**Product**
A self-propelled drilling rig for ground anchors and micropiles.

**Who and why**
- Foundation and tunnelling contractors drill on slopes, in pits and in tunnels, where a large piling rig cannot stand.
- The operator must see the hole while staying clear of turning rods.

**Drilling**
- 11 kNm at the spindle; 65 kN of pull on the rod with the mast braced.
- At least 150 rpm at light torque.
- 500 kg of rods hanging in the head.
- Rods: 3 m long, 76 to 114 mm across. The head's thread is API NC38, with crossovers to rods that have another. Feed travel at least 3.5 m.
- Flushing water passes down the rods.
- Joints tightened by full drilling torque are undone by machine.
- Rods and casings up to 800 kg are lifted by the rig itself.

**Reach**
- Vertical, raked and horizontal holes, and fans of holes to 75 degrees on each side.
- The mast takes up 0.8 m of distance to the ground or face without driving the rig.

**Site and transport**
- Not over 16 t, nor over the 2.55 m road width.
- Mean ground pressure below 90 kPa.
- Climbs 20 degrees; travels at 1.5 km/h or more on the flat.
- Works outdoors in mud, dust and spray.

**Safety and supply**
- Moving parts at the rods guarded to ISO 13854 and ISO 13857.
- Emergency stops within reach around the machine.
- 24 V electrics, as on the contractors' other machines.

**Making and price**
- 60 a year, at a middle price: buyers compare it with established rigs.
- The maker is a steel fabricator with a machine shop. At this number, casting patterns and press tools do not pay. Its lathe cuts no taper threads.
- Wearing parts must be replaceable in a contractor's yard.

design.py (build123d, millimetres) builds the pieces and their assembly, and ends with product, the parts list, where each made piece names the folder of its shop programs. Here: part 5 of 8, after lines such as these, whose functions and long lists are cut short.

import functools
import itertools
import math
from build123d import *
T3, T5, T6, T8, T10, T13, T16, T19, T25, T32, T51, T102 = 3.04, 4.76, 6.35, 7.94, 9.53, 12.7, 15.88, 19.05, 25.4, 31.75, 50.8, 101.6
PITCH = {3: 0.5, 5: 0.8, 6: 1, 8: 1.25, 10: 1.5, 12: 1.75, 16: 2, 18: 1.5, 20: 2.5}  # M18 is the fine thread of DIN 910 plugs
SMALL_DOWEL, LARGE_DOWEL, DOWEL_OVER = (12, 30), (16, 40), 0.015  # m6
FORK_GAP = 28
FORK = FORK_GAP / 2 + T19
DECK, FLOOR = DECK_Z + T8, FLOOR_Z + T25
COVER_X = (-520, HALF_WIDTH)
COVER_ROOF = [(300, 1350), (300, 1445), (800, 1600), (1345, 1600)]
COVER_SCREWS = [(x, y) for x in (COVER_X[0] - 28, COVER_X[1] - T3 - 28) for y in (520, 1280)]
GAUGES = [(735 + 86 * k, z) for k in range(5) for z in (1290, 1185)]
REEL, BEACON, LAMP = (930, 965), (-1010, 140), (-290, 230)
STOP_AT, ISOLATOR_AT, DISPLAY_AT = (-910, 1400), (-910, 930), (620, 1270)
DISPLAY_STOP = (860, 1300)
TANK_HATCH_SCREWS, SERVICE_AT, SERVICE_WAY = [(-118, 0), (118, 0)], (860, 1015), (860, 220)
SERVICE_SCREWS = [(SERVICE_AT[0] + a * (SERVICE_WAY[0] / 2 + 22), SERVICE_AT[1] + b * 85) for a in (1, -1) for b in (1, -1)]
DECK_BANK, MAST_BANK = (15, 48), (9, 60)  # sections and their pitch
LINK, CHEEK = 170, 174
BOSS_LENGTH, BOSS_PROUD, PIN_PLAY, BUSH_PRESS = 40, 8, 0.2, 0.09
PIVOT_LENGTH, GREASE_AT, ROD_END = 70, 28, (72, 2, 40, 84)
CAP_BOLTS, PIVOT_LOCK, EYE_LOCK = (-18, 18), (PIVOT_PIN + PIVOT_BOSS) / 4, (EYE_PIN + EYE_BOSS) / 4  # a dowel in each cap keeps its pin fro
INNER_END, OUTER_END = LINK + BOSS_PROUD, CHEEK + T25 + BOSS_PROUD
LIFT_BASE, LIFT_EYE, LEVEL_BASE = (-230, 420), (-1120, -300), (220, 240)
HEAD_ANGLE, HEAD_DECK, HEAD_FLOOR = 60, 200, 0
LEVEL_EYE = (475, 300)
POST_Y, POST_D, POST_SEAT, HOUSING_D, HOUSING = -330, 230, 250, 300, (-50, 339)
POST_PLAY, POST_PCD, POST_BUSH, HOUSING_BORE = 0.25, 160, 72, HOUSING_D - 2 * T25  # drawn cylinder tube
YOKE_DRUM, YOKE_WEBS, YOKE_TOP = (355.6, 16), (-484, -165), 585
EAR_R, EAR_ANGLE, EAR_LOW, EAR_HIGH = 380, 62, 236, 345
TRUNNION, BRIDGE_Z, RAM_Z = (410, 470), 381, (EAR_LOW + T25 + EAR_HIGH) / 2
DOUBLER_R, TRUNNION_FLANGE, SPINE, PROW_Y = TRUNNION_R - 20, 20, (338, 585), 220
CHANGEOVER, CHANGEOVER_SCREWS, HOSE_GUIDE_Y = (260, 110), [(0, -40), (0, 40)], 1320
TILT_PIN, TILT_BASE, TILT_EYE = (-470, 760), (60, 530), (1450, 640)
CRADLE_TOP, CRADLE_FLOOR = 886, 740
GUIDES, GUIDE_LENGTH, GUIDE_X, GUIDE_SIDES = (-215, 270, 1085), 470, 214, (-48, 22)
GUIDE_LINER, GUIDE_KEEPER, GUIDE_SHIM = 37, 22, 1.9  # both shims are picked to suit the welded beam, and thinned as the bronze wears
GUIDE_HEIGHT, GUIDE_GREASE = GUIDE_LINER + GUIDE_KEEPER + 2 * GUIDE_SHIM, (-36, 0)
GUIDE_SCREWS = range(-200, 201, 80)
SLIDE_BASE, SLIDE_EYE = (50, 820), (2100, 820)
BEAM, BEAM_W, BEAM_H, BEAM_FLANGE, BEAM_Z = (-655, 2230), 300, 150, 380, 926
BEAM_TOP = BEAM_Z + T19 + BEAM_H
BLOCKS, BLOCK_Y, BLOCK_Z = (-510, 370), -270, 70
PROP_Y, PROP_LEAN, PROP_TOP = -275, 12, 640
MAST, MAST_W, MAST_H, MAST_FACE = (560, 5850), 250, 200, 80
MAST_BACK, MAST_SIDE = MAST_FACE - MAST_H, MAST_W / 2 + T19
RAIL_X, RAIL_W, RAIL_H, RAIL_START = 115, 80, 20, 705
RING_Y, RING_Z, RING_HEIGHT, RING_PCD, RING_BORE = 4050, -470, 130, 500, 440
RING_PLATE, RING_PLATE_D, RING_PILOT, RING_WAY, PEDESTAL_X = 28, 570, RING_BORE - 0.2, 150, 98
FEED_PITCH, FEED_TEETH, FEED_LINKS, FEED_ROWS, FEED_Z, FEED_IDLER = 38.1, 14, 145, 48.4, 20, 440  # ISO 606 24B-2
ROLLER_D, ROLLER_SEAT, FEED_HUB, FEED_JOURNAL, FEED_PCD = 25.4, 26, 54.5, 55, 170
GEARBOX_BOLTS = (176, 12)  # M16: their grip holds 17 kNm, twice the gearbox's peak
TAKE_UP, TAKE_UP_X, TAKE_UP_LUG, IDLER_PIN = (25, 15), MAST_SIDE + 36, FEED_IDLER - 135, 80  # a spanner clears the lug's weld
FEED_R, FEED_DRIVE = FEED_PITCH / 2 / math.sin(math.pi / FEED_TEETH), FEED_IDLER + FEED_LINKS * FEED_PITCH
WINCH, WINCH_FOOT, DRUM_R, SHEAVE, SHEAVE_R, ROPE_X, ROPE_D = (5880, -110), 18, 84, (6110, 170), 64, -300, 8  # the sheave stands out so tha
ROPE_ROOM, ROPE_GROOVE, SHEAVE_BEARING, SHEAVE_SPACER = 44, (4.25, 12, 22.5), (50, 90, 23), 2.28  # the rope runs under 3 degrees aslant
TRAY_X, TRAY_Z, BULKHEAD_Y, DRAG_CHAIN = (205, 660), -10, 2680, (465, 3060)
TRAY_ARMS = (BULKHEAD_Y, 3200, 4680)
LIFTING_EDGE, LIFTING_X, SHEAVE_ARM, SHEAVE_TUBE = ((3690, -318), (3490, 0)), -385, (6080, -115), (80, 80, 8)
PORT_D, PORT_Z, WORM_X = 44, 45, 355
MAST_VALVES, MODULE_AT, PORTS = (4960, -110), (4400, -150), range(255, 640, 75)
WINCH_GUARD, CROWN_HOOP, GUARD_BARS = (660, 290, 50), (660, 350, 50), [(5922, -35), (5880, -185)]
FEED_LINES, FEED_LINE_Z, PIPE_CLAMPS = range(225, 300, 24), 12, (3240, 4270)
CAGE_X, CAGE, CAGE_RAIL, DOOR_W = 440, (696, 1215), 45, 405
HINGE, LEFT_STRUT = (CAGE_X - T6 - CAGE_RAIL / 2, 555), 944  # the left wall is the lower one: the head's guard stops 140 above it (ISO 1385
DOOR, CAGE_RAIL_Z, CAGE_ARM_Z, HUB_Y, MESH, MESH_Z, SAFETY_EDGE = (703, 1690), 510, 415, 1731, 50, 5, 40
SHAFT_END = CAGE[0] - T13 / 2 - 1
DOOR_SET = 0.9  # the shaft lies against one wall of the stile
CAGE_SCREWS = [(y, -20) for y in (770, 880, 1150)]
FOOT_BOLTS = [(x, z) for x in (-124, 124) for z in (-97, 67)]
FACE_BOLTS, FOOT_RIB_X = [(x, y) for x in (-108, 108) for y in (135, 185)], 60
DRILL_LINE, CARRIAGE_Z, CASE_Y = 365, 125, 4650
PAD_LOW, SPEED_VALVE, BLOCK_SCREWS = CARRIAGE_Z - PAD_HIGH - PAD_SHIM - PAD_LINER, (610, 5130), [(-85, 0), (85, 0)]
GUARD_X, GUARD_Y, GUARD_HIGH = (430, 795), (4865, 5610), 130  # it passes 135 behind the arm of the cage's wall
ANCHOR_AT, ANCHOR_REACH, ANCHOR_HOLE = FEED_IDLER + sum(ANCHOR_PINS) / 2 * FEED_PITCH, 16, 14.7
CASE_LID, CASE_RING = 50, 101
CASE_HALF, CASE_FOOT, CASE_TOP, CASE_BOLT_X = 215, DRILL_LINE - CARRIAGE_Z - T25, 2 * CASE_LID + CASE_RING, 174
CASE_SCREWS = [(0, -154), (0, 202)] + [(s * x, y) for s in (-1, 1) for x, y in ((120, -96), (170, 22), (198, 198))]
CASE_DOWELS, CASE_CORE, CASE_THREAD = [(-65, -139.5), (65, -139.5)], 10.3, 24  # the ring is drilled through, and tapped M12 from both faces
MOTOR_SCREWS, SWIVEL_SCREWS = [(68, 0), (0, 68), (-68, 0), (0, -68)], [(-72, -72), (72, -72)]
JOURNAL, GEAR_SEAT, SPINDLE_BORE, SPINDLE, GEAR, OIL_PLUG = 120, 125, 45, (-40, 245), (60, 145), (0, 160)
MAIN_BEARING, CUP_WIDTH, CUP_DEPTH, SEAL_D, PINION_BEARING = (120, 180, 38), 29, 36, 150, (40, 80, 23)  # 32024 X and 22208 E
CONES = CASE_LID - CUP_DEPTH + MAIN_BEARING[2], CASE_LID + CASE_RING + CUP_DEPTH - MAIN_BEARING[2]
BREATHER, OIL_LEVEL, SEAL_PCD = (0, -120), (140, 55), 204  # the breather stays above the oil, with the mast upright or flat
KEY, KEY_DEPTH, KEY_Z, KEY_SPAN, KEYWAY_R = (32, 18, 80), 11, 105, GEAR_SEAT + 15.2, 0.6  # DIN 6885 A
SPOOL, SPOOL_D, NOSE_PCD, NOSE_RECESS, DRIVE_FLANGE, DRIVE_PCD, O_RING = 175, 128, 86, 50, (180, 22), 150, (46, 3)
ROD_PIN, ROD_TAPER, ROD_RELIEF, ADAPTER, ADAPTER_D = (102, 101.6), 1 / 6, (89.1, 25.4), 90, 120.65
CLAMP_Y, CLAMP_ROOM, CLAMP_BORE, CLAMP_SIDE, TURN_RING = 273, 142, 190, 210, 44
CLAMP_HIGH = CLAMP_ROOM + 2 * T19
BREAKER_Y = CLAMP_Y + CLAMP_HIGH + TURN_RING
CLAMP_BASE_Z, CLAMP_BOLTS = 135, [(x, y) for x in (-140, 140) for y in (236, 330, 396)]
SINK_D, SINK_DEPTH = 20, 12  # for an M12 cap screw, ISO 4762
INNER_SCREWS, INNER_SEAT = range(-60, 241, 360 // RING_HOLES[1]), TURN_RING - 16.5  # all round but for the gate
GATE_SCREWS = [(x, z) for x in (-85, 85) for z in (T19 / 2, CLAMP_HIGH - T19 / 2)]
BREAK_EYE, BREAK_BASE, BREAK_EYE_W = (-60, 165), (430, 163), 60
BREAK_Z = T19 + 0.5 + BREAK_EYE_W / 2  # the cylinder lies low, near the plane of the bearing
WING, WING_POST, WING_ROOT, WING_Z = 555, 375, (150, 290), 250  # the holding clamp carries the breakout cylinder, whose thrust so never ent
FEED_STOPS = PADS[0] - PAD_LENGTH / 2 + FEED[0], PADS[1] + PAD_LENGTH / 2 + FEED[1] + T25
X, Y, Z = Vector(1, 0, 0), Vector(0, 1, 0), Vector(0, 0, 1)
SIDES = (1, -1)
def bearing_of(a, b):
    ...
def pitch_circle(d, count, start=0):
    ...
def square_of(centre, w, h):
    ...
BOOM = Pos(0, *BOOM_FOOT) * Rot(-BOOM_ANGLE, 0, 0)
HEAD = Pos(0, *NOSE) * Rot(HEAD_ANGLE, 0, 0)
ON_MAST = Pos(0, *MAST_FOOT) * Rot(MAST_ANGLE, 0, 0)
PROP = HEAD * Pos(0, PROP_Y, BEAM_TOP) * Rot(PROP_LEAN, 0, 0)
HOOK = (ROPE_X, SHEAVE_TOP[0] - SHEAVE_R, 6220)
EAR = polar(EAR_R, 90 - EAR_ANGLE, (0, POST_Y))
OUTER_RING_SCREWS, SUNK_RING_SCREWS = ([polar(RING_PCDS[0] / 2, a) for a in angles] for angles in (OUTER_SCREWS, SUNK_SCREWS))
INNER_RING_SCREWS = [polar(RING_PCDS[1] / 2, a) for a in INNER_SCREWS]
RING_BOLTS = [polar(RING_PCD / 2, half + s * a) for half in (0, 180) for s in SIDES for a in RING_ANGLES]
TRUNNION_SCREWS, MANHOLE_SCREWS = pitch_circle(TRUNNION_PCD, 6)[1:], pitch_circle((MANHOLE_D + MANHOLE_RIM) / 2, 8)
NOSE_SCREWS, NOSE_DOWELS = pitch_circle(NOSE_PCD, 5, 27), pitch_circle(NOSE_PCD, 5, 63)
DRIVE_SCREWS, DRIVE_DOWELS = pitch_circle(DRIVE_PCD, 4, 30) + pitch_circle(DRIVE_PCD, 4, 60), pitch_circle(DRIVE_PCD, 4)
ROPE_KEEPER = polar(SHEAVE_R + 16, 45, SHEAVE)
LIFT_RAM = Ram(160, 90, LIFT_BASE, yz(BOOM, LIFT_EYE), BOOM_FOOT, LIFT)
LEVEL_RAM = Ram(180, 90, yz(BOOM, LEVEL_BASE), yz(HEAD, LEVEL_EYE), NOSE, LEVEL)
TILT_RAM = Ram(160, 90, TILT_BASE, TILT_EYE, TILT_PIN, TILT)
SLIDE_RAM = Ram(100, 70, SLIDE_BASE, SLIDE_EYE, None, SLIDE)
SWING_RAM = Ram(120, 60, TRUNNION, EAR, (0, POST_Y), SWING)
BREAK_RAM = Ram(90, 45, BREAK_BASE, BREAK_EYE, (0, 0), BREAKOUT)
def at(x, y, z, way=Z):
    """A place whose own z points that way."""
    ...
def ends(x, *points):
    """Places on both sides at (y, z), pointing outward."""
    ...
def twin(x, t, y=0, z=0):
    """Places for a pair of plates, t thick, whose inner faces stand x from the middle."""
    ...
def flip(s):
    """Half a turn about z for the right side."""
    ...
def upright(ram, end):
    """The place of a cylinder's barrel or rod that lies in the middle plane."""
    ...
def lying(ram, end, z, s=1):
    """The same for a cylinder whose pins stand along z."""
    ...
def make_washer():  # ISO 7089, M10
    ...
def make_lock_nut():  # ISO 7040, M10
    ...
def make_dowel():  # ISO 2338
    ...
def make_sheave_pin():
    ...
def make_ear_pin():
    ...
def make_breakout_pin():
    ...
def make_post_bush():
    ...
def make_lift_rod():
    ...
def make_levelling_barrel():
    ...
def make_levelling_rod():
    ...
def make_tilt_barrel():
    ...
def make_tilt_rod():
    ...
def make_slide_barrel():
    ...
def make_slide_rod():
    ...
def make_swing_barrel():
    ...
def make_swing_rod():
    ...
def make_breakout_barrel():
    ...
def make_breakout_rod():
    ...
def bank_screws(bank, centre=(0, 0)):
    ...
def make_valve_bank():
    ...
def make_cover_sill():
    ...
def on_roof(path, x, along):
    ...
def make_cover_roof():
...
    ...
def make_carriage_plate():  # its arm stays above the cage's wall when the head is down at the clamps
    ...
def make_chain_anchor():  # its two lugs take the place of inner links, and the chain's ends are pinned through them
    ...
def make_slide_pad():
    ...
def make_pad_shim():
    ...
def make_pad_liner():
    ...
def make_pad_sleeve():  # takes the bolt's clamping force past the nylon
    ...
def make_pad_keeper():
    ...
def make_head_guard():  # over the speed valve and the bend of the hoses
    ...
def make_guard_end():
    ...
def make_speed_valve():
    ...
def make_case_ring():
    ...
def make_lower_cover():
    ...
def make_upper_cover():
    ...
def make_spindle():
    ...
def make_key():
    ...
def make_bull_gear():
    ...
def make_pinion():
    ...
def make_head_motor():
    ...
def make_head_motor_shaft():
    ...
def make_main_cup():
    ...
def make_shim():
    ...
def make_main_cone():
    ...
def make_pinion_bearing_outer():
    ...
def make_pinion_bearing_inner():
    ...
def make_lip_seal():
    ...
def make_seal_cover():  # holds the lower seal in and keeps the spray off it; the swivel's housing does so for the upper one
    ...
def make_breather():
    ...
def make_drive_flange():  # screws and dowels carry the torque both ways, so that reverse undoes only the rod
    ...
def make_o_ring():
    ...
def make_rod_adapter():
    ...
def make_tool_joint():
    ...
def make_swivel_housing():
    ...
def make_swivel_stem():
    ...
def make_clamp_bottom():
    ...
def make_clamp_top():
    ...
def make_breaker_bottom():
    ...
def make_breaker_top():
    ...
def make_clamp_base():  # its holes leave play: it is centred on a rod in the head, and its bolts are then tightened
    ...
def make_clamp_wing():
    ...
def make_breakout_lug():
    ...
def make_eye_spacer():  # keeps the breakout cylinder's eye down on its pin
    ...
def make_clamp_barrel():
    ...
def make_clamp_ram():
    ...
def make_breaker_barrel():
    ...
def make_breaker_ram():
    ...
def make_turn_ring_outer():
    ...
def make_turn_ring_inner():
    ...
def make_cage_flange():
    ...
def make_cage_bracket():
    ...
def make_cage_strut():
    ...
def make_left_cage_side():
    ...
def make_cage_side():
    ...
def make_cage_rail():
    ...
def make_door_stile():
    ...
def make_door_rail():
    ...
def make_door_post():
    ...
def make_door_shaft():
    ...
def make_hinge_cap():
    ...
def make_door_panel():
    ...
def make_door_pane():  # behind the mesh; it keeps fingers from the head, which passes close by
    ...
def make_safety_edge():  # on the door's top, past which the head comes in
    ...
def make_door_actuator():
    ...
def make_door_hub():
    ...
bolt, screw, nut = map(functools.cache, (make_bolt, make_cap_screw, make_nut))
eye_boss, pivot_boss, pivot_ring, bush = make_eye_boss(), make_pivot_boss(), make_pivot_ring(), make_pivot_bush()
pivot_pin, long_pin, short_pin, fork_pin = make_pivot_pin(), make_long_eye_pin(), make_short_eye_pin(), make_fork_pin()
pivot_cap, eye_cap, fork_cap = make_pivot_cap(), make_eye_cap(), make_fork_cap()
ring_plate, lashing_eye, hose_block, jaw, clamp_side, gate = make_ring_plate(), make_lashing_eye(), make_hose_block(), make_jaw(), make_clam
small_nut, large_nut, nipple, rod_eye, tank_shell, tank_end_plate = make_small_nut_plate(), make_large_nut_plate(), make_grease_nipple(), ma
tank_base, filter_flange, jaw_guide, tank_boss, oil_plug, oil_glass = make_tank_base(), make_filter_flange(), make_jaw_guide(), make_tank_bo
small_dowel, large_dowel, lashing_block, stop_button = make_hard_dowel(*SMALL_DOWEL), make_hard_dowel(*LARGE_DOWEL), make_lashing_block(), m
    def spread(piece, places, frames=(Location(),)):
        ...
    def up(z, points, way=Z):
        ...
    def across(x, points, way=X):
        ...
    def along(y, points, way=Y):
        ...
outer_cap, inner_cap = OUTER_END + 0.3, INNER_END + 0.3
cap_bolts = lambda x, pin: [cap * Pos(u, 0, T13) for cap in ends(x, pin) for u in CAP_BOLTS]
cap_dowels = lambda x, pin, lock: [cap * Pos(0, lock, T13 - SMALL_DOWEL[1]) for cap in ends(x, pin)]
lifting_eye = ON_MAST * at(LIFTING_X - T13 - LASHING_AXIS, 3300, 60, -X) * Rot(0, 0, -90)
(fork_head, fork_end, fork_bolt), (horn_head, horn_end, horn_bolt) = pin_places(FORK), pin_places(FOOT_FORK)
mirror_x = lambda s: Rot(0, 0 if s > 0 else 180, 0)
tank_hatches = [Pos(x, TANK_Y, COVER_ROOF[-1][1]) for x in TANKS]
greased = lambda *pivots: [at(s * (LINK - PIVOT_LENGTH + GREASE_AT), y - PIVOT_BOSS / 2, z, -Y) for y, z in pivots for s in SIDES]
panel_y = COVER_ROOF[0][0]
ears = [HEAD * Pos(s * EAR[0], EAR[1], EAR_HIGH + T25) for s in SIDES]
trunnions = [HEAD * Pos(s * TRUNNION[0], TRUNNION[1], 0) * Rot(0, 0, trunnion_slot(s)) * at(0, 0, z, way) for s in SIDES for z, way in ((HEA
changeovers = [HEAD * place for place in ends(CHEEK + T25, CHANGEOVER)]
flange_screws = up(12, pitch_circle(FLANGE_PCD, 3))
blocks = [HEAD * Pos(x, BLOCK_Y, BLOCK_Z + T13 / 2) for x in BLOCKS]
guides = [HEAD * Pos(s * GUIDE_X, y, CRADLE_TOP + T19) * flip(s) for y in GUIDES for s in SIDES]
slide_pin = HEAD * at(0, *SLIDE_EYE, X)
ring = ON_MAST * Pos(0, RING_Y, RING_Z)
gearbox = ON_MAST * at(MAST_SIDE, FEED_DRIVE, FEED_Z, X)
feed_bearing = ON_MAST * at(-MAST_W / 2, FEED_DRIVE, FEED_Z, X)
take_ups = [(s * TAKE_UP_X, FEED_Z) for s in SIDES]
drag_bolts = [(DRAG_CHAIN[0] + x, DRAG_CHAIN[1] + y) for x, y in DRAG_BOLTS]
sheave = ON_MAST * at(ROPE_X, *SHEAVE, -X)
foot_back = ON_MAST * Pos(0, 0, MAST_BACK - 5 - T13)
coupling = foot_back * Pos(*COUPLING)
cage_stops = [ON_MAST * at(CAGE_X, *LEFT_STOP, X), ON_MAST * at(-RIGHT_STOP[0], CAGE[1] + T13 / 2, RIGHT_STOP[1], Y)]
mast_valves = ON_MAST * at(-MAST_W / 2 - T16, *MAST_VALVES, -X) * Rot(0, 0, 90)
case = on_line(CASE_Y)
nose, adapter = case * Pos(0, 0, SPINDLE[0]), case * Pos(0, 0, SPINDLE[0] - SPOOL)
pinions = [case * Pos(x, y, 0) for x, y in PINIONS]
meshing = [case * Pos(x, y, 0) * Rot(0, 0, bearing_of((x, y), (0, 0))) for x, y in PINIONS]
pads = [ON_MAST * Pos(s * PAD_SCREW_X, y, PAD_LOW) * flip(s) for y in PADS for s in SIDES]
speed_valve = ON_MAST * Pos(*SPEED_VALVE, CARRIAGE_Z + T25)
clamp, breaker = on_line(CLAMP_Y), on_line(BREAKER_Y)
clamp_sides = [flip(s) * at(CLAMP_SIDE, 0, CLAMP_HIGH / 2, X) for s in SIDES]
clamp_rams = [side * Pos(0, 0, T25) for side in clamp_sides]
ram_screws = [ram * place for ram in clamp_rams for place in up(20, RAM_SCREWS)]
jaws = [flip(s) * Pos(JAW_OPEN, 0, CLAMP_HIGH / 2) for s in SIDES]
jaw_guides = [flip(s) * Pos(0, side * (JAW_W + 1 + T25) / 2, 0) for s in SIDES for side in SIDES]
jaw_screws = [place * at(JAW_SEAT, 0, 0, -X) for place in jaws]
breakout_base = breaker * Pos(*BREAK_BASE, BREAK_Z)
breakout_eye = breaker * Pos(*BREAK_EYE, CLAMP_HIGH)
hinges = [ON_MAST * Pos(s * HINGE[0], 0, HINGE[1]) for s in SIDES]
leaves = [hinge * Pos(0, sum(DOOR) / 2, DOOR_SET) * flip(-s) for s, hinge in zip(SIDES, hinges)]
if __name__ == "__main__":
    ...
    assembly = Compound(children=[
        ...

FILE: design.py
        upright(LIFT_RAM, LIFT_RAM.eye) * make_lift_rod(),  # Lift rod-1
        *spread(rod_eye, [upright(LIFT_RAM, LIFT_RAM.eye)]),  # Rod eye
        *spread(long_pin, across(0, [LIFT_BASE])),  # Long eye pin
        *spread(eye_cap, ends(outer_cap, LIFT_BASE)),  # Eye cap
        *spread(bolt(16, 40), cap_bolts(outer_cap, LIFT_BASE)),  # Bolt M16x40

        *spread(small_dowel, cap_dowels(outer_cap, LIFT_BASE, EYE_LOCK)),  # Dowel 12x30
        *spread(short_pin, across(0, [LIFT_EYE]), BOOM),  # Short eye pin
        *spread(eye_cap, ends(inner_cap, LIFT_EYE), BOOM),  # Eye cap
        *spread(bolt(16, 40), cap_bolts(inner_cap, LIFT_EYE), BOOM),  # Bolt M16x40
        *spread(small_dowel, cap_dowels(inner_cap, LIFT_EYE, EYE_LOCK), BOOM),  # Dowel 12x30

        # Swing head and yoke
        HEAD * Pos(0, POST_Y, HOUSING[0]) * make_post_housing(),  # Post housing-1
        HEAD * Pos(0, 0, HEAD_FLOOR) * make_head_floor(),  # Head floor-1
        *spread(make_head_cheek(), twin(CHEEK, T25), HEAD),  # Head cheek
        *spread(pivot_ring, ends(CHEEK, (0, 0)), HEAD),  # Pivot ring
        HEAD * Pos(CHEEK + T25, BLOCK_Y, BLOCK_Z) * make_left_block_bracket(),  # Left block bracket-1
        HEAD * Pos(-CHEEK - T25, BLOCK_Y, BLOCK_Z) * mirror_x(-1) * make_right_block_bracket(),  # Right block bracket-1
        HEAD * Pos(0, 0, HEAD_DECK) * make_head_deck(),  # Head deck-1
        HEAD * Pos(0, SPINE[0], 0) * make_head_web(),  # Head web-1
        HEAD * make_head_prow(),  # Head prow-1
        *spread(make_head_spine(), twin(LINK - T25, T25), HEAD),  # Head spine
        *spread(eye_boss, ends(INNER_END - BOSS_LENGTH, LEVEL_EYE), HEAD),  # Eye boss
        HEAD * Pos(0, 0, BRIDGE_Z) * make_head_bridge(),  # Head bridge-1
        *spread(make_seat_doubler(), trunnions),  # Seat doubler
        *spread(make_post_bush(), [at(0, POST_Y, HOUSING[0], -Z), at(0, POST_Y, HOUSING[1])], HEAD),  # Post bush
        *spread(nipple, [at(0, POST_Y - HOUSING_D / 2, sum(HOUSING) / 2, -Y)], HEAD),  # Grease nipple
        *spread(hose_block, blocks),  # Hose block
        *spread(bolt(10, 60), up(50, BLOCK_SCREWS), blocks),  # Bolt M10x60
        *spread(make_dust_cap(), up(50, [(x, y) for x in (-45, 0) for y in (-60, 0, 60)]), blocks[0]),  # Dust cap
        *spread(make_changeover_valve(), changeovers),  # Changeover valve
        *spread(bolt(10, 70), up(50, CHANGEOVER_SCREWS), changeovers),  # Bolt M10x70
        HEAD * Pos(0, 0, EAR_LOW) * make_lower_ear_plate(),  # Lower ear plate-1
        HEAD * Pos(0, POST_Y, 0) * make_king_post(),  # King post-1
        HEAD * Pos(0, POST_Y, EAR_LOW + T25) * make_yoke_drum(),  # Yoke drum-1
        HEAD * Pos(0, 0, EAR_HIGH) * make_upper_ear_plate(),  # Upper ear plate-1
        *spread(make_yoke_web(), [Pos(0, y, 0) for y in YOKE_WEBS], HEAD),  # Yoke web
        HEAD * Pos(0, 0, YOKE_TOP) * make_yoke_top(),  # Yoke top-1
        *spread(make_yoke_cheek(), twin(CHEEK, T25), HEAD),  # Yoke cheek
        *spread(pivot_ring, ends(CHEEK, TILT_PIN), HEAD),  # Pivot ring
        *spread(eye_boss, ends(OUTER_END - BOSS_LENGTH, TILT_BASE), HEAD),  # Eye boss
        HEAD * at(0, POST_Y, post_ends()[0], -Z) * make_post_cap(),  # Post cap-1
        *spread(bolt(20, 50), up(post_ends()[0] - T19, pitch_circle(POST_PCD, 6), -Z), HEAD * Pos(0, POST_Y, 0)),  # Bolt M20x50
        *spread(pivot_pin, across(0, [(0, 0)]), HEAD),  # Pivot pin
        *spread(pivot_cap, ends(outer_cap, (0, 0)), HEAD),  # Pivot cap
        *spread(bolt(16, 40), cap_bolts(outer_cap, (0, 0)), HEAD),  # Bolt M16x40
        *spread(small_dowel, cap_dowels(outer_cap, (0, 0), PIVOT_LOCK), HEAD),  # Dowel 12x30
        upright(LEVEL_RAM, LEVEL_RAM.base) * make_levelling_barrel(),  # Levelling barrel-1
        upright(LEVEL_RAM, LEVEL_RAM.eye) * make_levelling_rod(),  # Levelling rod-1
        *spread(rod_eye, [upright(LEVEL_RAM, LEVEL_RAM.eye)]),  # Rod eye
        *spread(short_pin, across(0, [LEVEL_BASE]), BOOM),  # Short eye pin
        *spread(eye_cap, ends(inner_cap, LEVEL_BASE), BOOM),  # Eye cap
        *spread(bolt(16, 40), cap_bolts(inner_cap, LEVEL_BASE), BOOM),  # Bolt M16x40
        *spread(small_dowel, cap_dowels(inner_cap, LEVEL_BASE, EYE_LOCK), BOOM),  # Dowel 12x30
        *spread(short_pin, across(0, [LEVEL_EYE]), HEAD),  # Short eye pin
        *spread(eye_cap, ends(inner_cap, LEVEL_EYE), HEAD),  # Eye cap
        *spread(bolt(16, 40), cap_bolts(inner_cap, LEVEL_EYE), HEAD),  # Bolt M16x40
        *spread(small_dowel, cap_dowels(inner_cap, LEVEL_EYE, EYE_LOCK), HEAD),  # Dowel 12x30
        *spread(make_swing_barrel(), [lying(SWING_RAM, TRUNNION, RAM_Z, s) * mirror_x(s) for s in SIDES], HEAD),  # Swing barrel
        *spread(make_swing_rod(), [lying(SWING_RAM, EAR, RAM_Z, s) for s in SIDES], HEAD),  # Swing rod
        *spread(make_trunnion_bearing(), trunnions),  # Trunnion bearing
        *spread(make_trunnion_bush(), [Pos(0, 0, -2 * T25)], trunnions),  # Trunnion bush
        *spread(bolt(12, 45), up(TRUNNION_FLANGE, TRUNNION_SCREWS), trunnions),  # Bolt M12x45
        *spread(make_ear_pin(), ears),  # Ear pin
        *spread(bolt(10, 30), flange_screws, ears),  # Bolt M10x30

        # Front cover
        make_cover_roof(),  # Cover roof-1
        Pos(COVER_X[0], 0, 0) * make_cover_right_side(),  # Cover right side-1
        Pos(COVER_X[1] - T3, 0, 0) * make_cover_left_side(),  # Cover left side-1
        *spread(make_cover_post(), [Pos(x, panel_y, 0) for x in (COVER_X[0] + T3, 610)]),  # Cover post
        Pos(0, panel_y, 0) * make_gauge_panel(),  # Gauge panel-1
        *spread(make_cover_sill(), [Pos(x, 900, DECK) * flip(-1) for x in (COVER_X[0], COVER_X[1] - T3)]),  # Cover sill
        *spread(make_hatch_ring(), [Pos(0, 0, -T3)], tank_hatches),  # Hatch ring
        *spread(small_nut, across(COVER_X[1] - T3, SERVICE_SCREWS, -X)),  # Small nut plate
        *spread(make_gauge(), along(panel_y, GAUGES, -Y)),  # Gauge
        *spread(nut(12), along(panel_y + T3, GAUGES)),  # Nut M12
        at(REEL[0], panel_y, REEL[1], -Y) * make_cable_reel(),  # Cable reel-1
        at(REEL[0], panel_y + T3, REEL[1], Y) * nut(20),  # Nut M20-1
        on_roof(COVER_ROOF, *LAMP) * make_work_lamp(),  # Work lamp-1
        *spread(nut(12), [at(0, 0, -T3, -Z)], on_roof(COVER_ROOF, *LAMP)),  # Nut M12
        Pos(COVER_X[1] - T3, *DISPLAY_AT) * make_display(),  # Display-1
        *spread(screw(6, 12), across(COVER_X[1], square_of(DISPLAY_AT, 275, 150))),  # Screw M6x12
        *spread(stop_button, across(COVER_X[1], [DISPLAY_STOP])),  # Stop button
        *spread(nut(12), across(COVER_X[1] - T3, [DISPLAY_STOP], -X)),  # Nut M12
        *spread(bolt(8, 16), up(DECK + 5, COVER_SCREWS)),  # Bolt M8x16
        Pos(COVER_X[1], 0, 0) * make_service_door(),  # Service door-1
        *spread(bolt(8, 16), across(COVER_X[1] + T3, SERVICE_SCREWS)),  # Bolt M8x16
        *spread(make_tank_hatch(), tank_hatches),  # Tank hatch
        *spread(bolt(8, 16), up(T3, TANK_HATCH_SCREWS), tank_hatches),  # Bolt M8x16

        # Cradle
        HEAD * upright(TILT_RAM, TILT_BASE) * make_tilt_barrel(),  # Tilt barrel-1
        HEAD * upright(TILT_RAM, TILT_EYE) * make_tilt_rod(),  # Tilt rod-1
        *spread(rod_eye, [upright(TILT_RAM, TILT_EYE)], HEAD),  # Rod eye
        *spread(long_pin, across(0, [TILT_BASE]), HEAD),  # Long eye pin
        *spread(eye_cap, ends(outer_cap, TILT_BASE), HEAD),  # Eye cap
        *spread(bolt(16, 40), cap_bolts(outer_cap, TILT_BASE), HEAD),  # Bolt M16x40
        *spread(small_dowel, cap_dowels(outer_cap, TILT_BASE, EYE_LOCK), HEAD),  # Dowel 12x30
        HEAD * Pos(0, 0, CRADLE_FLOOR) * make_cradle_floor(),  # Cradle floor-1
        *spread(make_cradle_side(), twin(LINK - T19, T19), HEAD),  # Cradle side
        *spread(pivot_boss, ends(LINK - PIVOT_LENGTH, TILT_PIN), HEAD),  # Pivot boss
        *spread(eye_boss, ends(INNER_END - BOSS_LENGTH, TILT_EYE, SLIDE_BASE), HEAD),  # Eye boss
        *spread(make_cradle_strip(), [Pos(s * GUIDE_X, 0, CRADLE_TOP + T19 / 2) * mirror_x(s) for s in SIDES], HEAD),  # Cradle strip
        *spread(make_cradle_rib(), [Pos(s * LINK, y + v, CRADLE_TOP) * flip(s) for s in SIDES for y in GUIDES[1:] for v in (-120, 120)], HEAD),  # Cradle rib
        HEAD * Pos(0, HOSE_GUIDE_Y, 0) * make_hose_guide(),  # Hose guide-1
        *spread(bush, ends(LINK, TILT_PIN), HEAD),  # Pivot bush
        *spread(nipple, greased(TILT_PIN), HEAD),  # Grease nipple
        *spread(pivot_pin, across(0, [TILT_PIN]), HEAD),  # Pivot pin
        *spread(pivot_cap, ends(outer_cap, TILT_PIN), HEAD),  # Pivot cap
        *spread(bolt(16, 40), cap_bolts(outer_cap, TILT_PIN), HEAD),  # Bolt M16x40
        *spread(small_dowel, cap_dowels(outer_cap, TILT_PIN, PIVOT_LOCK), HEAD),  # Dowel 12x30
        *spread(short_pin, across(0, [TILT_EYE]), HEAD),  # Short eye pin
        *spread(eye_cap, ends(inner_cap, TILT_EYE), HEAD),  # Eye cap
        *spread(bolt(16, 40), cap_bolts(inner_cap, TILT_EYE), HEAD),  # Bolt M16x40
        *spread(small_dowel, cap_dowels(inner_cap, TILT_EYE, EYE_LOCK), HEAD),  # Dowel 12x30
        HEAD * upright(SLIDE_RAM, SLIDE_BASE) * make_slide_barrel(),  # Slide barrel-1
        HEAD * upright(SLIDE_RAM, SLIDE_EYE) * make_slide_rod(),  # Slide rod-1
        *spread(short_pin, across(0, [SLIDE_BASE]), HEAD),  # Short eye pin
        *spread(eye_cap, ends(inner_cap, SLIDE_BASE), HEAD),  # Eye cap
        *spread(bolt(16, 40), cap_bolts(inner_cap, SLIDE_BASE), HEAD),  # Bolt M16x40
        *spread(small_dowel, cap_dowels(inner_cap, SLIDE_BASE, EYE_LOCK), HEAD),  # Dowel 12x30
        *spread(make_liner_shim(), guides),  # Liner shim
        *spread(make_guide_liner(), [Pos(0, 0, GUIDE_SHIM)], guides),  # Guide liner
        *spread(make_guide_shim(), [Pos(0, 0, GUIDE_SHIM + GUIDE_LINER)], guides),  # Guide shim
        *spread(make_beam_guide(), [Pos(0, 0, GUIDE_HEIGHT - GUIDE_KEEPER)], guides),  # Beam guide
        *spread(nipple, [Pos(*GUIDE_GREASE, GUIDE_HEIGHT)], guides),  # Grease nipple
        *spread(bolt(16, 80), up(GUIDE_HEIGHT, [(0, v) for v in GUIDE_SCREWS]), guides),  # Bolt M16x80

        # Beam and slewing ring
        HEAD * Pos(0, 0, BEAM_Z) * make_beam_flange(),  # Beam flange-1
        HEAD * Pos(0, 0, BEAM_TOP - BEAM_H / 2) * make_beam_tube(),  # Beam tube-1
        *spread(make_beam_end(), [Pos(0, y, BEAM_Z + T19) for y in (BEAM[0] - T10, BEAM[1])], HEAD),  # Beam end
        *spread(make_beam_lug(), twin(FORK_GAP / 2, T19), HEAD),  # Beam lug
        *spread(make_prop_side(), twin(118, T10), PROP),  # Prop side
        *spread(make_prop_web(), [Pos(0, y, 0) for y in (-120, 120 - T10)], PROP),  # Prop web
        PROP * Pos(0, 0, PROP_TOP) * make_prop_top(),  # Prop top-1
        HEAD * Pos(0, 0, BEAM_TOP) * make_hose_guard(),  # Hose guard-1
        *spread(make_pedestal_side(), twin(PEDESTAL_X, T25), ON_MAST),  # Pedestal side
        *spread(make_pedestal_web(), [Pos(0, y, -RING_PLATE) for y in (-200, 200 - T19)], ring),  # Pedestal web
        *spread(ring_plate, [Pos(0, 0, -RING_PLATE)], ring),  # Ring plate
        PROP * Pos(0, 0, PROP_TOP + T13) * make_prop_pad(),  # Prop pad-1
        *spread(make_washer(), up(PROP_TOP + T13 + 30, [(0, -120), (0, 120)]), PROP),  # Washer
        *spread(bolt(10, 45), up(PROP_TOP + T13 + 32, [(0, -120), (0, 120)]), PROP),  # Bolt M10x45
        *spread(fork_pin, fork_head, slide_pin),  # Fork pin
        *spread(fork_cap, fork_end, slide_pin),  # Fork cap
        *spread(bolt(12, 25), fork_bolt, slide_pin),  # Bolt M12x25
        ring * make_slew_housing(),  # Slew housing-1
        ring * make_slew_ring(),  # Slew ring-1
        *spread(bolt(20, 60), up(-RING_PLATE, RING_BOLTS, -Z), ring),  # Bolt M20x60

        # Mast, built on trestles
        ON_MAST * Pos(0, 0, MAST_FACE - MAST_H / 2) * make_mast_tube(),  # Mast tube-1
        *spread(make_mast_rail(), [Pos(s * RAIL_X, 0, MAST_FACE) for s in SIDES], ON_MAST),  # Mast rail
        *spread(make_foot_side(), twin(MAST_W / 2, T19), ON_MAST),  # Foot side
        *spread(make_take_up_lug(), [Pos(0, TAKE_UP_LUG + T51 / 2, FEED_Z) * flip(s) for s in SIDES], ON_MAST),  # Take up lug
        *spread(make_feed_stop(), [Pos(s * RAIL_X, y, MAST_FACE + RAIL_H) for y in FEED_STOPS for s in SIDES], ON_MAST),  # Feed stop
        foot_back * make_foot_back(),  # Foot back-1
        ON_MAST * Pos(0, 0, MAST_FACE - 2) * make_foot_face(),  # Foot face-1
        *spread(make_foot_rib(), twin(FOOT_RIB_X, T10, z=MAST_FACE - 2 + T13), ON_MAST),  # Foot rib
        *spread(bolt(16, 35), up(MAST_FACE - 2 + T13, FACE_BOLTS), ON_MAST),  # Bolt M16x35
        ON_MAST * Pos(0, 30 - T19, 0) * make_foot_plate(),  # Foot plate-1
        foot_back * make_hose_bracket(),  # Hose bracket-1
        foot_back * make_hose_hanger(),  # Hose hanger-1
        *spread(make_clamp_riser(), [Pos(x, 0, CLAMP_BASE_Z) for x, _ in CLAMP_BOLTS[::3]], ON_MAST),  # Clamp riser
        *spread(make_saddle_rib(), [Pos(0, RING_Y + y, 0) for y in (-190, 190 - T19)], ON_MAST),  # Saddle rib
        *spread(make_saddle_web(), twin(MAST_W / 2, T19), ON_MAST),  # Saddle web
        *spread(ring_plate, [at(0, 0, RING_HEIGHT + RING_PLATE, -Z)], ring),  # Ring plate
        ON_MAST * Pos(0, 3440, -50) * make_lifting_arm(),  # Lifting arm-1
        ON_MAST * Pos(LIFTING_X - T13, 0, 0) * make_lifting_plate(),  # Lifting plate-1
        ON_MAST * Pos(LIFTING_X - T13, *LIFTING_EDGE[0]) * Rot(bearing_of(*LIFTING_EDGE), 0, 0) * make_lifting_flange(),  # Lifting flange-1
        *spread(lashing_block, [lifting_eye]),  # Lashing block
        *spread(lashing_eye, [lifting_eye]),  # Lashing eye
        ON_MAST * Pos(-MAST_W / 2 - T16, *MAST_VALVES) * make_valve_plate(),  # Valve plate-1
        ON_MAST * Pos(MAST_W / 2, 0, 0) * make_crown_left(),  # Crown left-1
        ON_MAST * Pos(-MAST_SIDE, 0, 0) * make_crown_right(),  # Crown right-1
        ON_MAST * Pos(0, 6075, 0) * make_crown_cap(),  # Crown cap-1
        ON_MAST * Pos(-MAST_SIDE, *SHEAVE_ARM) * flip(-1) * make_sheave_arm(),  # Sheave arm-1
        *spread(make_sheave_cheek(), [Pos(ROPE_X + x, 0, 0) for x in (FORK_GAP / 2, -FORK)], ON_MAST),  # Sheave cheek
        ON_MAST * Pos(-MAST_SIDE, 5795, -245) * Rot(71, 0, 0) * Rot(0, 180, 0) * make_winch_guard(),  # Winch guard-1
        ON_MAST * Pos(-MAST_SIDE, 5930, -245) * Rot(77, 0, 0) * Rot(0, 180, 0) * make_crown_hoop(),  # Crown hoop-1
        *spread(make_guard_bar(), [Pos(-MAST_SIDE - WINCH_GUARD[0] + 10, *place) for place in GUARD_BARS], ON_MAST),  # Guard bar
        *spread(make_tray_arm(), [Pos(0, y, TRAY_Z - 30) for y in TRAY_ARMS], ON_MAST),  # Tray arm
        ON_MAST * Pos(0, 0, TRAY_Z) * make_tray(),  # Tray-1
        *spread(make_pipe_clamp(), [Pos(0, y, 0) for y in PIPE_CLAMPS], ON_MAST),  # Pipe clamp
        *spread(small_nut, up(TRAY_Z, drag_bolts, -Z), ON_MAST),  # Small nut plate
        ON_MAST * Pos(0, BULKHEAD_Y, TRAY_Z) * make_bulkhead(),  # Bulkhead-1
        ON_MAST * at(0, FEED_IDLER, FEED_Z, X) * make_feed_idler(),  # Feed idler-1
        ON_MAST * at(0, FEED_IDLER, FEED_Z, X) * make_idler_bearing_ring(),  # Idler bearing ring-1
        *spread(make_idler_spacer(), ends(FEED_HUB + 0.5, (FEED_IDLER, FEED_Z)), ON_MAST),  # Idler spacer
        ON_MAST * Pos(0, FEED_IDLER, FEED_Z) * make_idler_pin(),  # Idler pin-1
        *spread(nut(20), along(TAKE_UP_LUG + T51, take_ups), ON_MAST),  # Nut M20
        *spread(bolt(20, 150), along(TAKE_UP_LUG, take_ups, -Y), ON_MAST),  # Bolt M20x150
        feed_bearing * make_feed_bearing_housing(),  # Feed bearing housing-1
        feed_bearing * make_feed_bearing_ring(),  # Feed bearing ring-1
        *spread(bolt(12, 30), up(16, pitch_circle(FEED_PCD, 6)), feed_bearing),  # Bolt M12x30
        gearbox * Pos(0, 0, -MAST_SIDE) * make_feed_sprocket(),  # Feed sprocket-1
        gearbox * make_feed_gearbox(),  # Feed gearbox-1
        gearbox * make_feed_shaft(),  # Feed shaft-1
        *spread(bolt(16, 35), up(18, pitch_circle(*GEARBOX_BOLTS)), gearbox),  # Bolt M16x35
        ON_MAST * make_feed_chain(),  # Feed chain-1
        ON_MAST * Pos(0, 30 - T19 - 36, 0) * make_foot_pad(),  # Foot pad-1
        *spread(bolt(12, 40), along(30 - T19 - 23, FOOT_BOLTS, -Y), ON_MAST),  # Bolt M12x40
        coupling * make_hose_coupling(),  # Hose coupling-1
        *spread(bolt(12, 30), along(-T10, [(-105, 0), (105, 0)], -Y), coupling),  # Bolt M12x30
        *spread(make_grommet(), along(BULKHEAD_Y, [(x, TRAY_Z + PORT_Z) for x in PORTS]), ON_MAST),  # Grommet
        ON_MAST * Pos(*DRAG_CHAIN, TRAY_Z + T5) * make_drag_chain(),  # Drag chain-1
        *spread(bolt(8, 25), up(TRAY_Z + T5 + 9, drag_bolts), ON_MAST),  # Bolt M8x25
        ON_MAST * Pos(-MAST_SIDE, *WINCH) * make_winch_frame(),  # Winch frame-1
        ON_MAST * at(-MAST_SIDE, *WINCH, -X) * make_winch_drum(),  # Winch drum-1
        *spread(bolt(16, 35), across(-MAST_SIDE - WINCH_FOOT, winch_screws(), -X), ON_MAST),  # Bolt M16x35
        ON_MAST * Pos(-MAST_SIDE, *MODULE_AT) * make_mast_module(),  # Mast module-1
        *spread(bolt(8, 16), across(-MAST_SIDE - 6, module_screws(), -X), ON_MAST),  # Bolt M8x16
        sheave * make_sheave(),  # Sheave-1
        sheave * Pos(0, 0, -SHEAVE_BEARING[2] / 2) * make_sheave_bearing_outer(),  # Sheave bearing outer-1
        sheave * Pos(0, 0, -SHEAVE_BEARING[2] / 2) * make_sheave_bearing_inner(),  # Sheave bearing inner-1
        *spread(make_sheave_spacer(), [at(0, 0, s * SHEAVE_BEARING[2] / 2, s * Z) for s in SIDES], sheave),  # Sheave spacer
        ON_MAST * at(ROPE_X - FORK, *ROPE_KEEPER, -X) * bolt(10, 80),  # Bolt M10x80-1
        ON_MAST * at(ROPE_X + FORK, *ROPE_KEEPER, X) * make_lock_nut(),  # Lock nut-1
        *spread(make_sheave_pin(), fork_head, sheave),  # Sheave pin
        *spread(fork_cap, fork_end, sheave),  # Fork cap
        *spread(bolt(12, 25), fork_bolt, sheave),  # Bolt M12x25

        # Rotary head on its carriage; the case holds gear oil, and its ground joints are laid with anaerobic sealant
        # The flushing water, on its way through the spindle, carries off most of the gears' heat
        *spread(make_slide_pad(), pads),  # Slide pad
        *spread(make_pad_shim(), pads),  # Pad shim
        *spread(make_pad_liner(), pads),  # Pad liner
        *spread(make_pad_sleeve(), up(PAD_LOW, pad_screws()), ON_MAST),  # Pad sleeve
        case * make_lower_cover(),  # Lower cover-1
        *spread(make_main_cup(), [Pos(0, 0, CASE_LID - CUP_DEPTH)], case),  # Main cup
        *spread(make_main_cone(), [Pos(0, 0, CASE_LID - CUP_DEPTH)], case),  # Main cone
        *spread(make_pinion_bearing_outer(), [Pos(0, 0, CASE_LID - PINION_BEARING[2])], pinions),  # Pinion bearing outer
        *spread(make_pinion_bearing_inner(), [Pos(0, 0, CASE_LID - PINION_BEARING[2])], pinions),  # Pinion bearing inner
        case * make_spindle(),  # Spindle-1
        *spread(make_key(), [Rot(0, 0, a) * Pos(GEAR_SEAT / 2 - KEY_DEPTH, 0, KEY_Z) for a in range(0, 360, 90)], case),  # Key
        case * make_bull_gear(),  # Bull gear-1
        *spread(make_pinion(), meshing),  # Pinion
        *spread(make_dowel(), up(CASE_LID - 15, CASE_DOWELS), case),  # Dowel
        case * Pos(0, 0, CASE_LID) * make_case_ring(),  # Case ring-1
        *spread(screw(12, 70), up(0, CASE_SCREWS, -Z), case),  # Screw M12x70
        *spread(make_dowel(), up(CASE_LID + CASE_RING - 15, CASE_DOWELS), case),  # Dowel
        *spread(make_main_cup(), [Pos(0, 0, CONES[1] + MAIN_BEARING[2] - CUP_WIDTH)], case),  # Main cup
        *spread(make_main_cone(), [Pos(0, 0, CONES[1])], case),  # Main cone
        case * Pos(0, 0, CONES[1] + MAIN_BEARING[2]) * make_shim(),  # Shim-1
        case * Pos(0, 0, CASE_LID + CASE_RING) * make_upper_cover(),  # Upper cover-1
        *spread(screw(12, 70), up(CASE_TOP, CASE_SCREWS), case),  # Screw M12x70
        *spread(make_lip_seal(), [at(0, 0, 1), at(0, 0, CASE_TOP - 1, -Z)], case),  # Lip seal
        *spread(oil_plug, [at(*OIL_PLUG, 0, -Z), at(*OIL_PLUG, CASE_TOP)], case),  # Oil plug
        *spread(oil_glass, [at(CASE_HALF, OIL_LEVEL[0], CASE_LID + OIL_LEVEL[1], X)], case),  # Sight glass
        case * Pos(*BREATHER, CASE_TOP) * make_breather(),  # Breather-1
        case * Pos(0, 0, -T10) * make_seal_cover(),  # Seal cover-1
        *spread(screw(8, 20), up(-T10, pitch_circle(SEAL_PCD, 8), -Z), case),  # Screw M8x20
        *spread(make_head_motor(), [Pos(0, 0, CASE_TOP)], pinions),  # Head motor
        *spread(make_head_motor_shaft(), [Pos(0, 0, CASE_TOP)], meshing),  # Head motor shaft
        *spread(screw(12, 35), up(CASE_TOP + 18, MOTOR_SCREWS), pinions),  # Screw M12x35
        case * Pos(0, 0, CASE_TOP) * make_swivel_housing(),  # Swivel housing-1
        case * Pos(0, 0, CASE_TOP) * make_swivel_stem(),  # Swivel stem-1

        *spread(screw(12, 35), up(CASE_TOP + 16, SWIVEL_SCREWS), case),  # Screw M12x35
        *spread(large_dowel, up(-LARGE_DOWEL[1] / 2, NOSE_DOWELS), nose),  # Dowel 16x40
        nose * make_drive_flange(),  # Drive flange-1
        *spread(screw(16, 160), up(NOSE_RECESS, NOSE_SCREWS, -Z), adapter),  # Screw M16x160
        *spread(make_o_ring(), [nose * at(0, 0, 0, -Z), adapter]),  # O ring
        *spread(large_dowel, up(-LARGE_DOWEL[1] / 2, DRIVE_DOWELS), adapter),  # Dowel 16x40
        adapter * make_rod_adapter(),  # Rod adapter-1
        adapter * Pos(0, 0, -ADAPTER) * make_tool_joint(),  # Tool joint-1
        *spread(screw(12, 40), up(DRIVE_FLANGE[1], DRIVE_SCREWS), adapter),  # Screw M12x40
        ON_MAST * Pos(0, 0, CARRIAGE_Z) * make_carriage_plate(),  # Carriage plate-1
        ON_MAST * Pos(0, ANCHOR_AT, FEED_Z + FEED_R - ANCHOR_REACH) * make_chain_anchor(),  # Chain anchor-1
        ON_MAST * Pos(0, 0, CARRIAGE_Z + T25) * make_head_guard(),  # Head guard-1
        ON_MAST * Pos(0, GUARD_Y[0] + 6, CARRIAGE_Z + T25) * make_guard_end(),  # Guard end-1
        *spread(bolt(16, 50), up(CARRIAGE_Z, case_bolts(), -Z), ON_MAST),  # Bolt M16x50
        speed_valve * make_speed_valve(),  # Speed valve-1
        *spread(bolt(10, 70), up(50, BLOCK_SCREWS), speed_valve),  # Bolt M10x70
        *spread(make_pad_keeper(), pads),  # Pad keeper
        *spread(bolt(16, 110), up(PAD_LOW - T19, pad_screws(), -Z), ON_MAST),  # Bolt M16x110
        mast_valves * make_valve_bank(),  # Valve bank-1
        *spread(bolt(10, 25), up(12, bank_screws(MAST_BANK)), mast_valves),  # Bolt M10x25

        # Breakout cylinder
        breaker * lying(BREAK_RAM, BREAK_BASE, BREAK_Z) * make_breakout_barrel(),  # Breakout barrel-1
        breaker * lying(BREAK_RAM, BREAK_EYE, BREAK_Z) * make_breakout_rod(),  # Breakout rod-1
        *spread(fork_pin, fork_head, breakout_base),  # Fork pin
        *spread(fork_cap, fork_end, breakout_base),  # Fork cap
        *spread(bolt(12, 25), fork_bolt, breakout_base),  # Bolt M12x25

        # Holding clamp
        ON_MAST * Pos(0, 0, CLAMP_BASE_Z) * make_clamp_base(),  # Clamp base-1
        clamp * make_clamp_bottom(),  # Clamp bottom-1
        clamp * Pos(0, 0, CLAMP_HIGH - T19) * make_clamp_top(),  # Clamp top-1
        ON_MAST * Pos(0, 0, WING_Z) * make_clamp_wing(),  # Clamp wing-1
        *spread(make_breakout_lug(), [Pos(0, BREAKER_Y + BREAK_Z + y, 0) for y in (-FORK, FORK_GAP / 2)], ON_MAST),  # Breakout lug
        *spread(jaw_guide, jaw_guides, clamp),  # Jaw guide
        *spread(clamp_side, clamp_sides, clamp),  # Clamp side
        clamp * Pos(0, 0, CLAMP_HIGH) * make_turn_ring_outer(),  # Turn ring outer-1
        clamp * Pos(0, 0, CLAMP_HIGH) * make_turn_ring_inner(),  # Turn ring inner-1
        *spread(screw(12, 40), up(CLAMP_HIGH - T19, OUTER_RING_SCREWS, -Z), clamp),  # Screw M12x40
        *spread(screw(12, 40), up(CLAMP_HIGH - T19 + SINK_DEPTH, SUNK_RING_SCREWS, -Z), clamp),  # Screw M12x40
        *spread(make_clamp_barrel(), clamp_rams, clamp),  # Clamp barrel
        *spread(make_clamp_ram(), clamp_rams, clamp),  # Clamp ram
        *spread(screw(16, 45), ram_screws, clamp),  # Screw M16x45
        *spread(jaw, jaws, clamp),  # Jaw
        *spread(screw(16, 100), jaw_screws, clamp),  # Screw M16x100
        *spread(gate, [Pos(0, -118, 0)], clamp),  # Clamp gate
        *spread(bolt(10, 30), along(-118 - T13, GATE_SCREWS, -Y), clamp),  # Bolt M10x30

        # Breakout clamp
        breaker * make_breaker_bottom(),  # Breaker bottom-1
        *spread(jaw_guide, jaw_guides, breaker),  # Jaw guide
        *spread(clamp_side, clamp_sides, breaker),  # Clamp side
        breaker * Pos(0, 0, CLAMP_HIGH - T19) * make_breaker_top(),  # Breaker top-1
        *spread(screw(12, 35), up(INNER_SEAT - TURN_RING, INNER_RING_SCREWS, -Z), breaker),  # Screw M12x35
        *spread(make_breaker_barrel(), clamp_rams, breaker),  # Breaker barrel
        *spread(make_breaker_ram(), clamp_rams, breaker),  # Breaker ram
        *spread(screw(16, 45), ram_screws, breaker),  # Screw M16x45
        *spread(jaw, jaws, breaker),  # Jaw
        *spread(screw(16, 100), jaw_screws, breaker),  # Screw M16x100
        *spread(gate, [Pos(0, -118, 0)], breaker),  # Clamp gate
        *spread(bolt(10, 30), along(-118 - T13, GATE_SCREWS, -Y), breaker),  # Bolt M10x30
        *spread(bolt(20, 45), up(CLAMP_BASE_Z + T19, CLAMP_BOLTS), ON_MAST),  # Bolt M20x45
        breaker * Pos(*BREAK_EYE, BREAK_Z + BREAK_EYE_W / 2) * make_eye_spacer(),  # Eye spacer-1
        breakout_eye * make_breakout_pin(),  # Breakout pin-1
        *spread(bolt(10, 30), flange_screws, breakout_eye),  # Bolt M10x30

        # Guard cage
        *spread(make_cage_flange(), twin(MAST_SIDE, T10), ON_MAST),  # Cage flange
        *spread(make_cage_bracket(), [Pos(0, CAGE[0], 0) * flip(s) for s in SIDES], ON_MAST),  # Cage bracket
        *spread(make_cage_strut(), [Pos(0, y, 0) * flip(s) for s, y in zip(SIDES, (LEFT_STRUT, CAGE[1]))], ON_MAST),  # Cage strut
        ON_MAST * Pos(CAGE_X - T6, 0, 0) * make_left_cage_side(),  # Left cage side-1
        ON_MAST * Pos(-CAGE_X, 0, 0) * make_cage_side(),  # Cage side-1
        *spread(make_cage_rail(), [Pos(0, 0, CAGE_RAIL_Z - HINGE[1])], hinges),  # Cage rail
        *spread(stop_button, cage_stops),  # Stop button
        *spread(nut(12), [place * at(0, 0, -t, -Z) for place, t in zip(cage_stops, (T6, T13))]),  # Nut M12
        *spread(bolt(12, 25), ends(MAST_SIDE + T10, *CAGE_SCREWS), ON_MAST),  # Bolt M12x25
        *spread(make_door_stile(), [Pos(0, 0, DOOR_SET)], hinges),  # Door stile
        *spread(make_door_shaft(), hinges),  # Door shaft
        *spread(make_door_rail(), [Pos(0, s * ((DOOR[1] - DOOR[0]) / 2 - 15), 0) for s in SIDES], leaves),  # Door rail
        *spread(make_door_post(), [Pos(DOOR_W - 15, -sum(DOOR) / 2, 0)], leaves),  # Door post
        *spread(make_door_panel(), [Pos(0, 0, MESH_Z)], leaves),  # Door panel
        *spread(make_door_pane(), [Pos(0, 0, MESH_Z)], leaves),  # Door pane
        *spread(make_safety_edge(), [hinge * Pos(0, DOOR[1], DOOR_SET) * mirror_x(-s) for s, hinge in zip(SIDES, hinges)]),  # Safety edge
        *spread(make_hinge_cap(), [at(0, SHAFT_END, 0, -Y)], hinges),  # Hinge cap
        *spread(bolt(12, 20), [at(0, SHAFT_END - T5, 0, -Y)], hinges),  # Bolt M12x20
        *spread(make_door_actuator(), [Pos(0, HUB_Y, 0)], hinges),  # Door actuator
        *spread(make_door_hub(), [Pos(0, HUB_Y, 0)], hinges),  # Door hub
        *spread(screw(8, 40), [Pos(0, HUB_Y + 16, 20)], hinges),  # Screw M8x40
        *spread(bolt(10, 40), up(CAGE_RAIL_Z - 25 - HINGE[1], [(0, HUB_Y + 55), (0, HUB_Y + 95)], -Z), hinges),  # Bolt M10x40

        # The mast is craned onto the ring
        *spread(bolt(20, 60), up(RING_HEIGHT + RING_PLATE, RING_BOLTS), ring),  # Bolt M20x60
        Pos(*HOOK) * make_hook(),  # Hook-1
    ])

    def copies(text):
        """The text Pin 1-3/7, Cap 2 stands for Pin-1, Pin-2, Pin-3, Pin-7 and Cap-2."""
        names = []
        for item in text.split(", "):
            piece, _, numbers = item.rpartition(" ")
            spans = [[int(k) for k in span.split("-")] for span in numbers.split("/")] if item[0] != "@" else []
            names += [f"{piece}-{k}" for span in spans for k in range(span[0], span[-1] + 1)] or [item]
        return names

    def put(text, way=None, travel=None, **how):
        return {"put": copies(text), **({"from": way, "travel": travel} if travel else {}), **how}

    def weld(copy, others):  # MAG fillet welds
        return [[copy, other, "weld"] for other in copies(others)]

    def pressed(inner, outer):
        return [[copy, seat, "press"] for copy, seat in zip(copies(inner), itertools.cycle(copies(outer)))]

    def made(material, finish, names, **more):
        return {name: {"folder": name.lower().replace(" ", "_"), "material": material, "finish": finish, **more} for name in names.split(", ")}

    def unit(what, finish, threads=None, material="steel", **kilograms):
        return {name.replace("_", " "): {"bought": what, "finish": finish, "material": material, "grams": round(1000 * kg), **({"threads": threads[name]} if name in (threads or {}) else {})} for name, kg in kilograms.items()}

    def cylinder(ram, name, barrel_kg, rod_kg, threads=None, more=""):
        what = f"hydraulic cylinder {ram.bore}/{ram.rod} x {round(ram.stroke)}, 280 bar, with counterbalance valve{more}"
        return unit(what, GREY, **{name + "_barrel": barrel_kg}) | unit(what, "chrome", {name + "_rod": threads} if threads else None, **{name + "_rod": rod_kg})

    def standard(norm, name, sizes):
        return {f"{name} {size}": {"bought": f"{norm} {size}", "finish": "zinc steel"} for size in sizes.split()}

    def thread(d, pitch, start, end, male=False):
        return {"male": male, "d": d, "pitch": pitch, "from": start, "to": end}

    def taps(d, depth, places):
        return [thread(d, PITCH[d], place.position, (place * Pos(0, 0, -depth)).position) for place in places]

    def stud(d, length):
        return [thread(d, PITCH[d], (0, 0, 0), (0, 0, -length), male=True)]
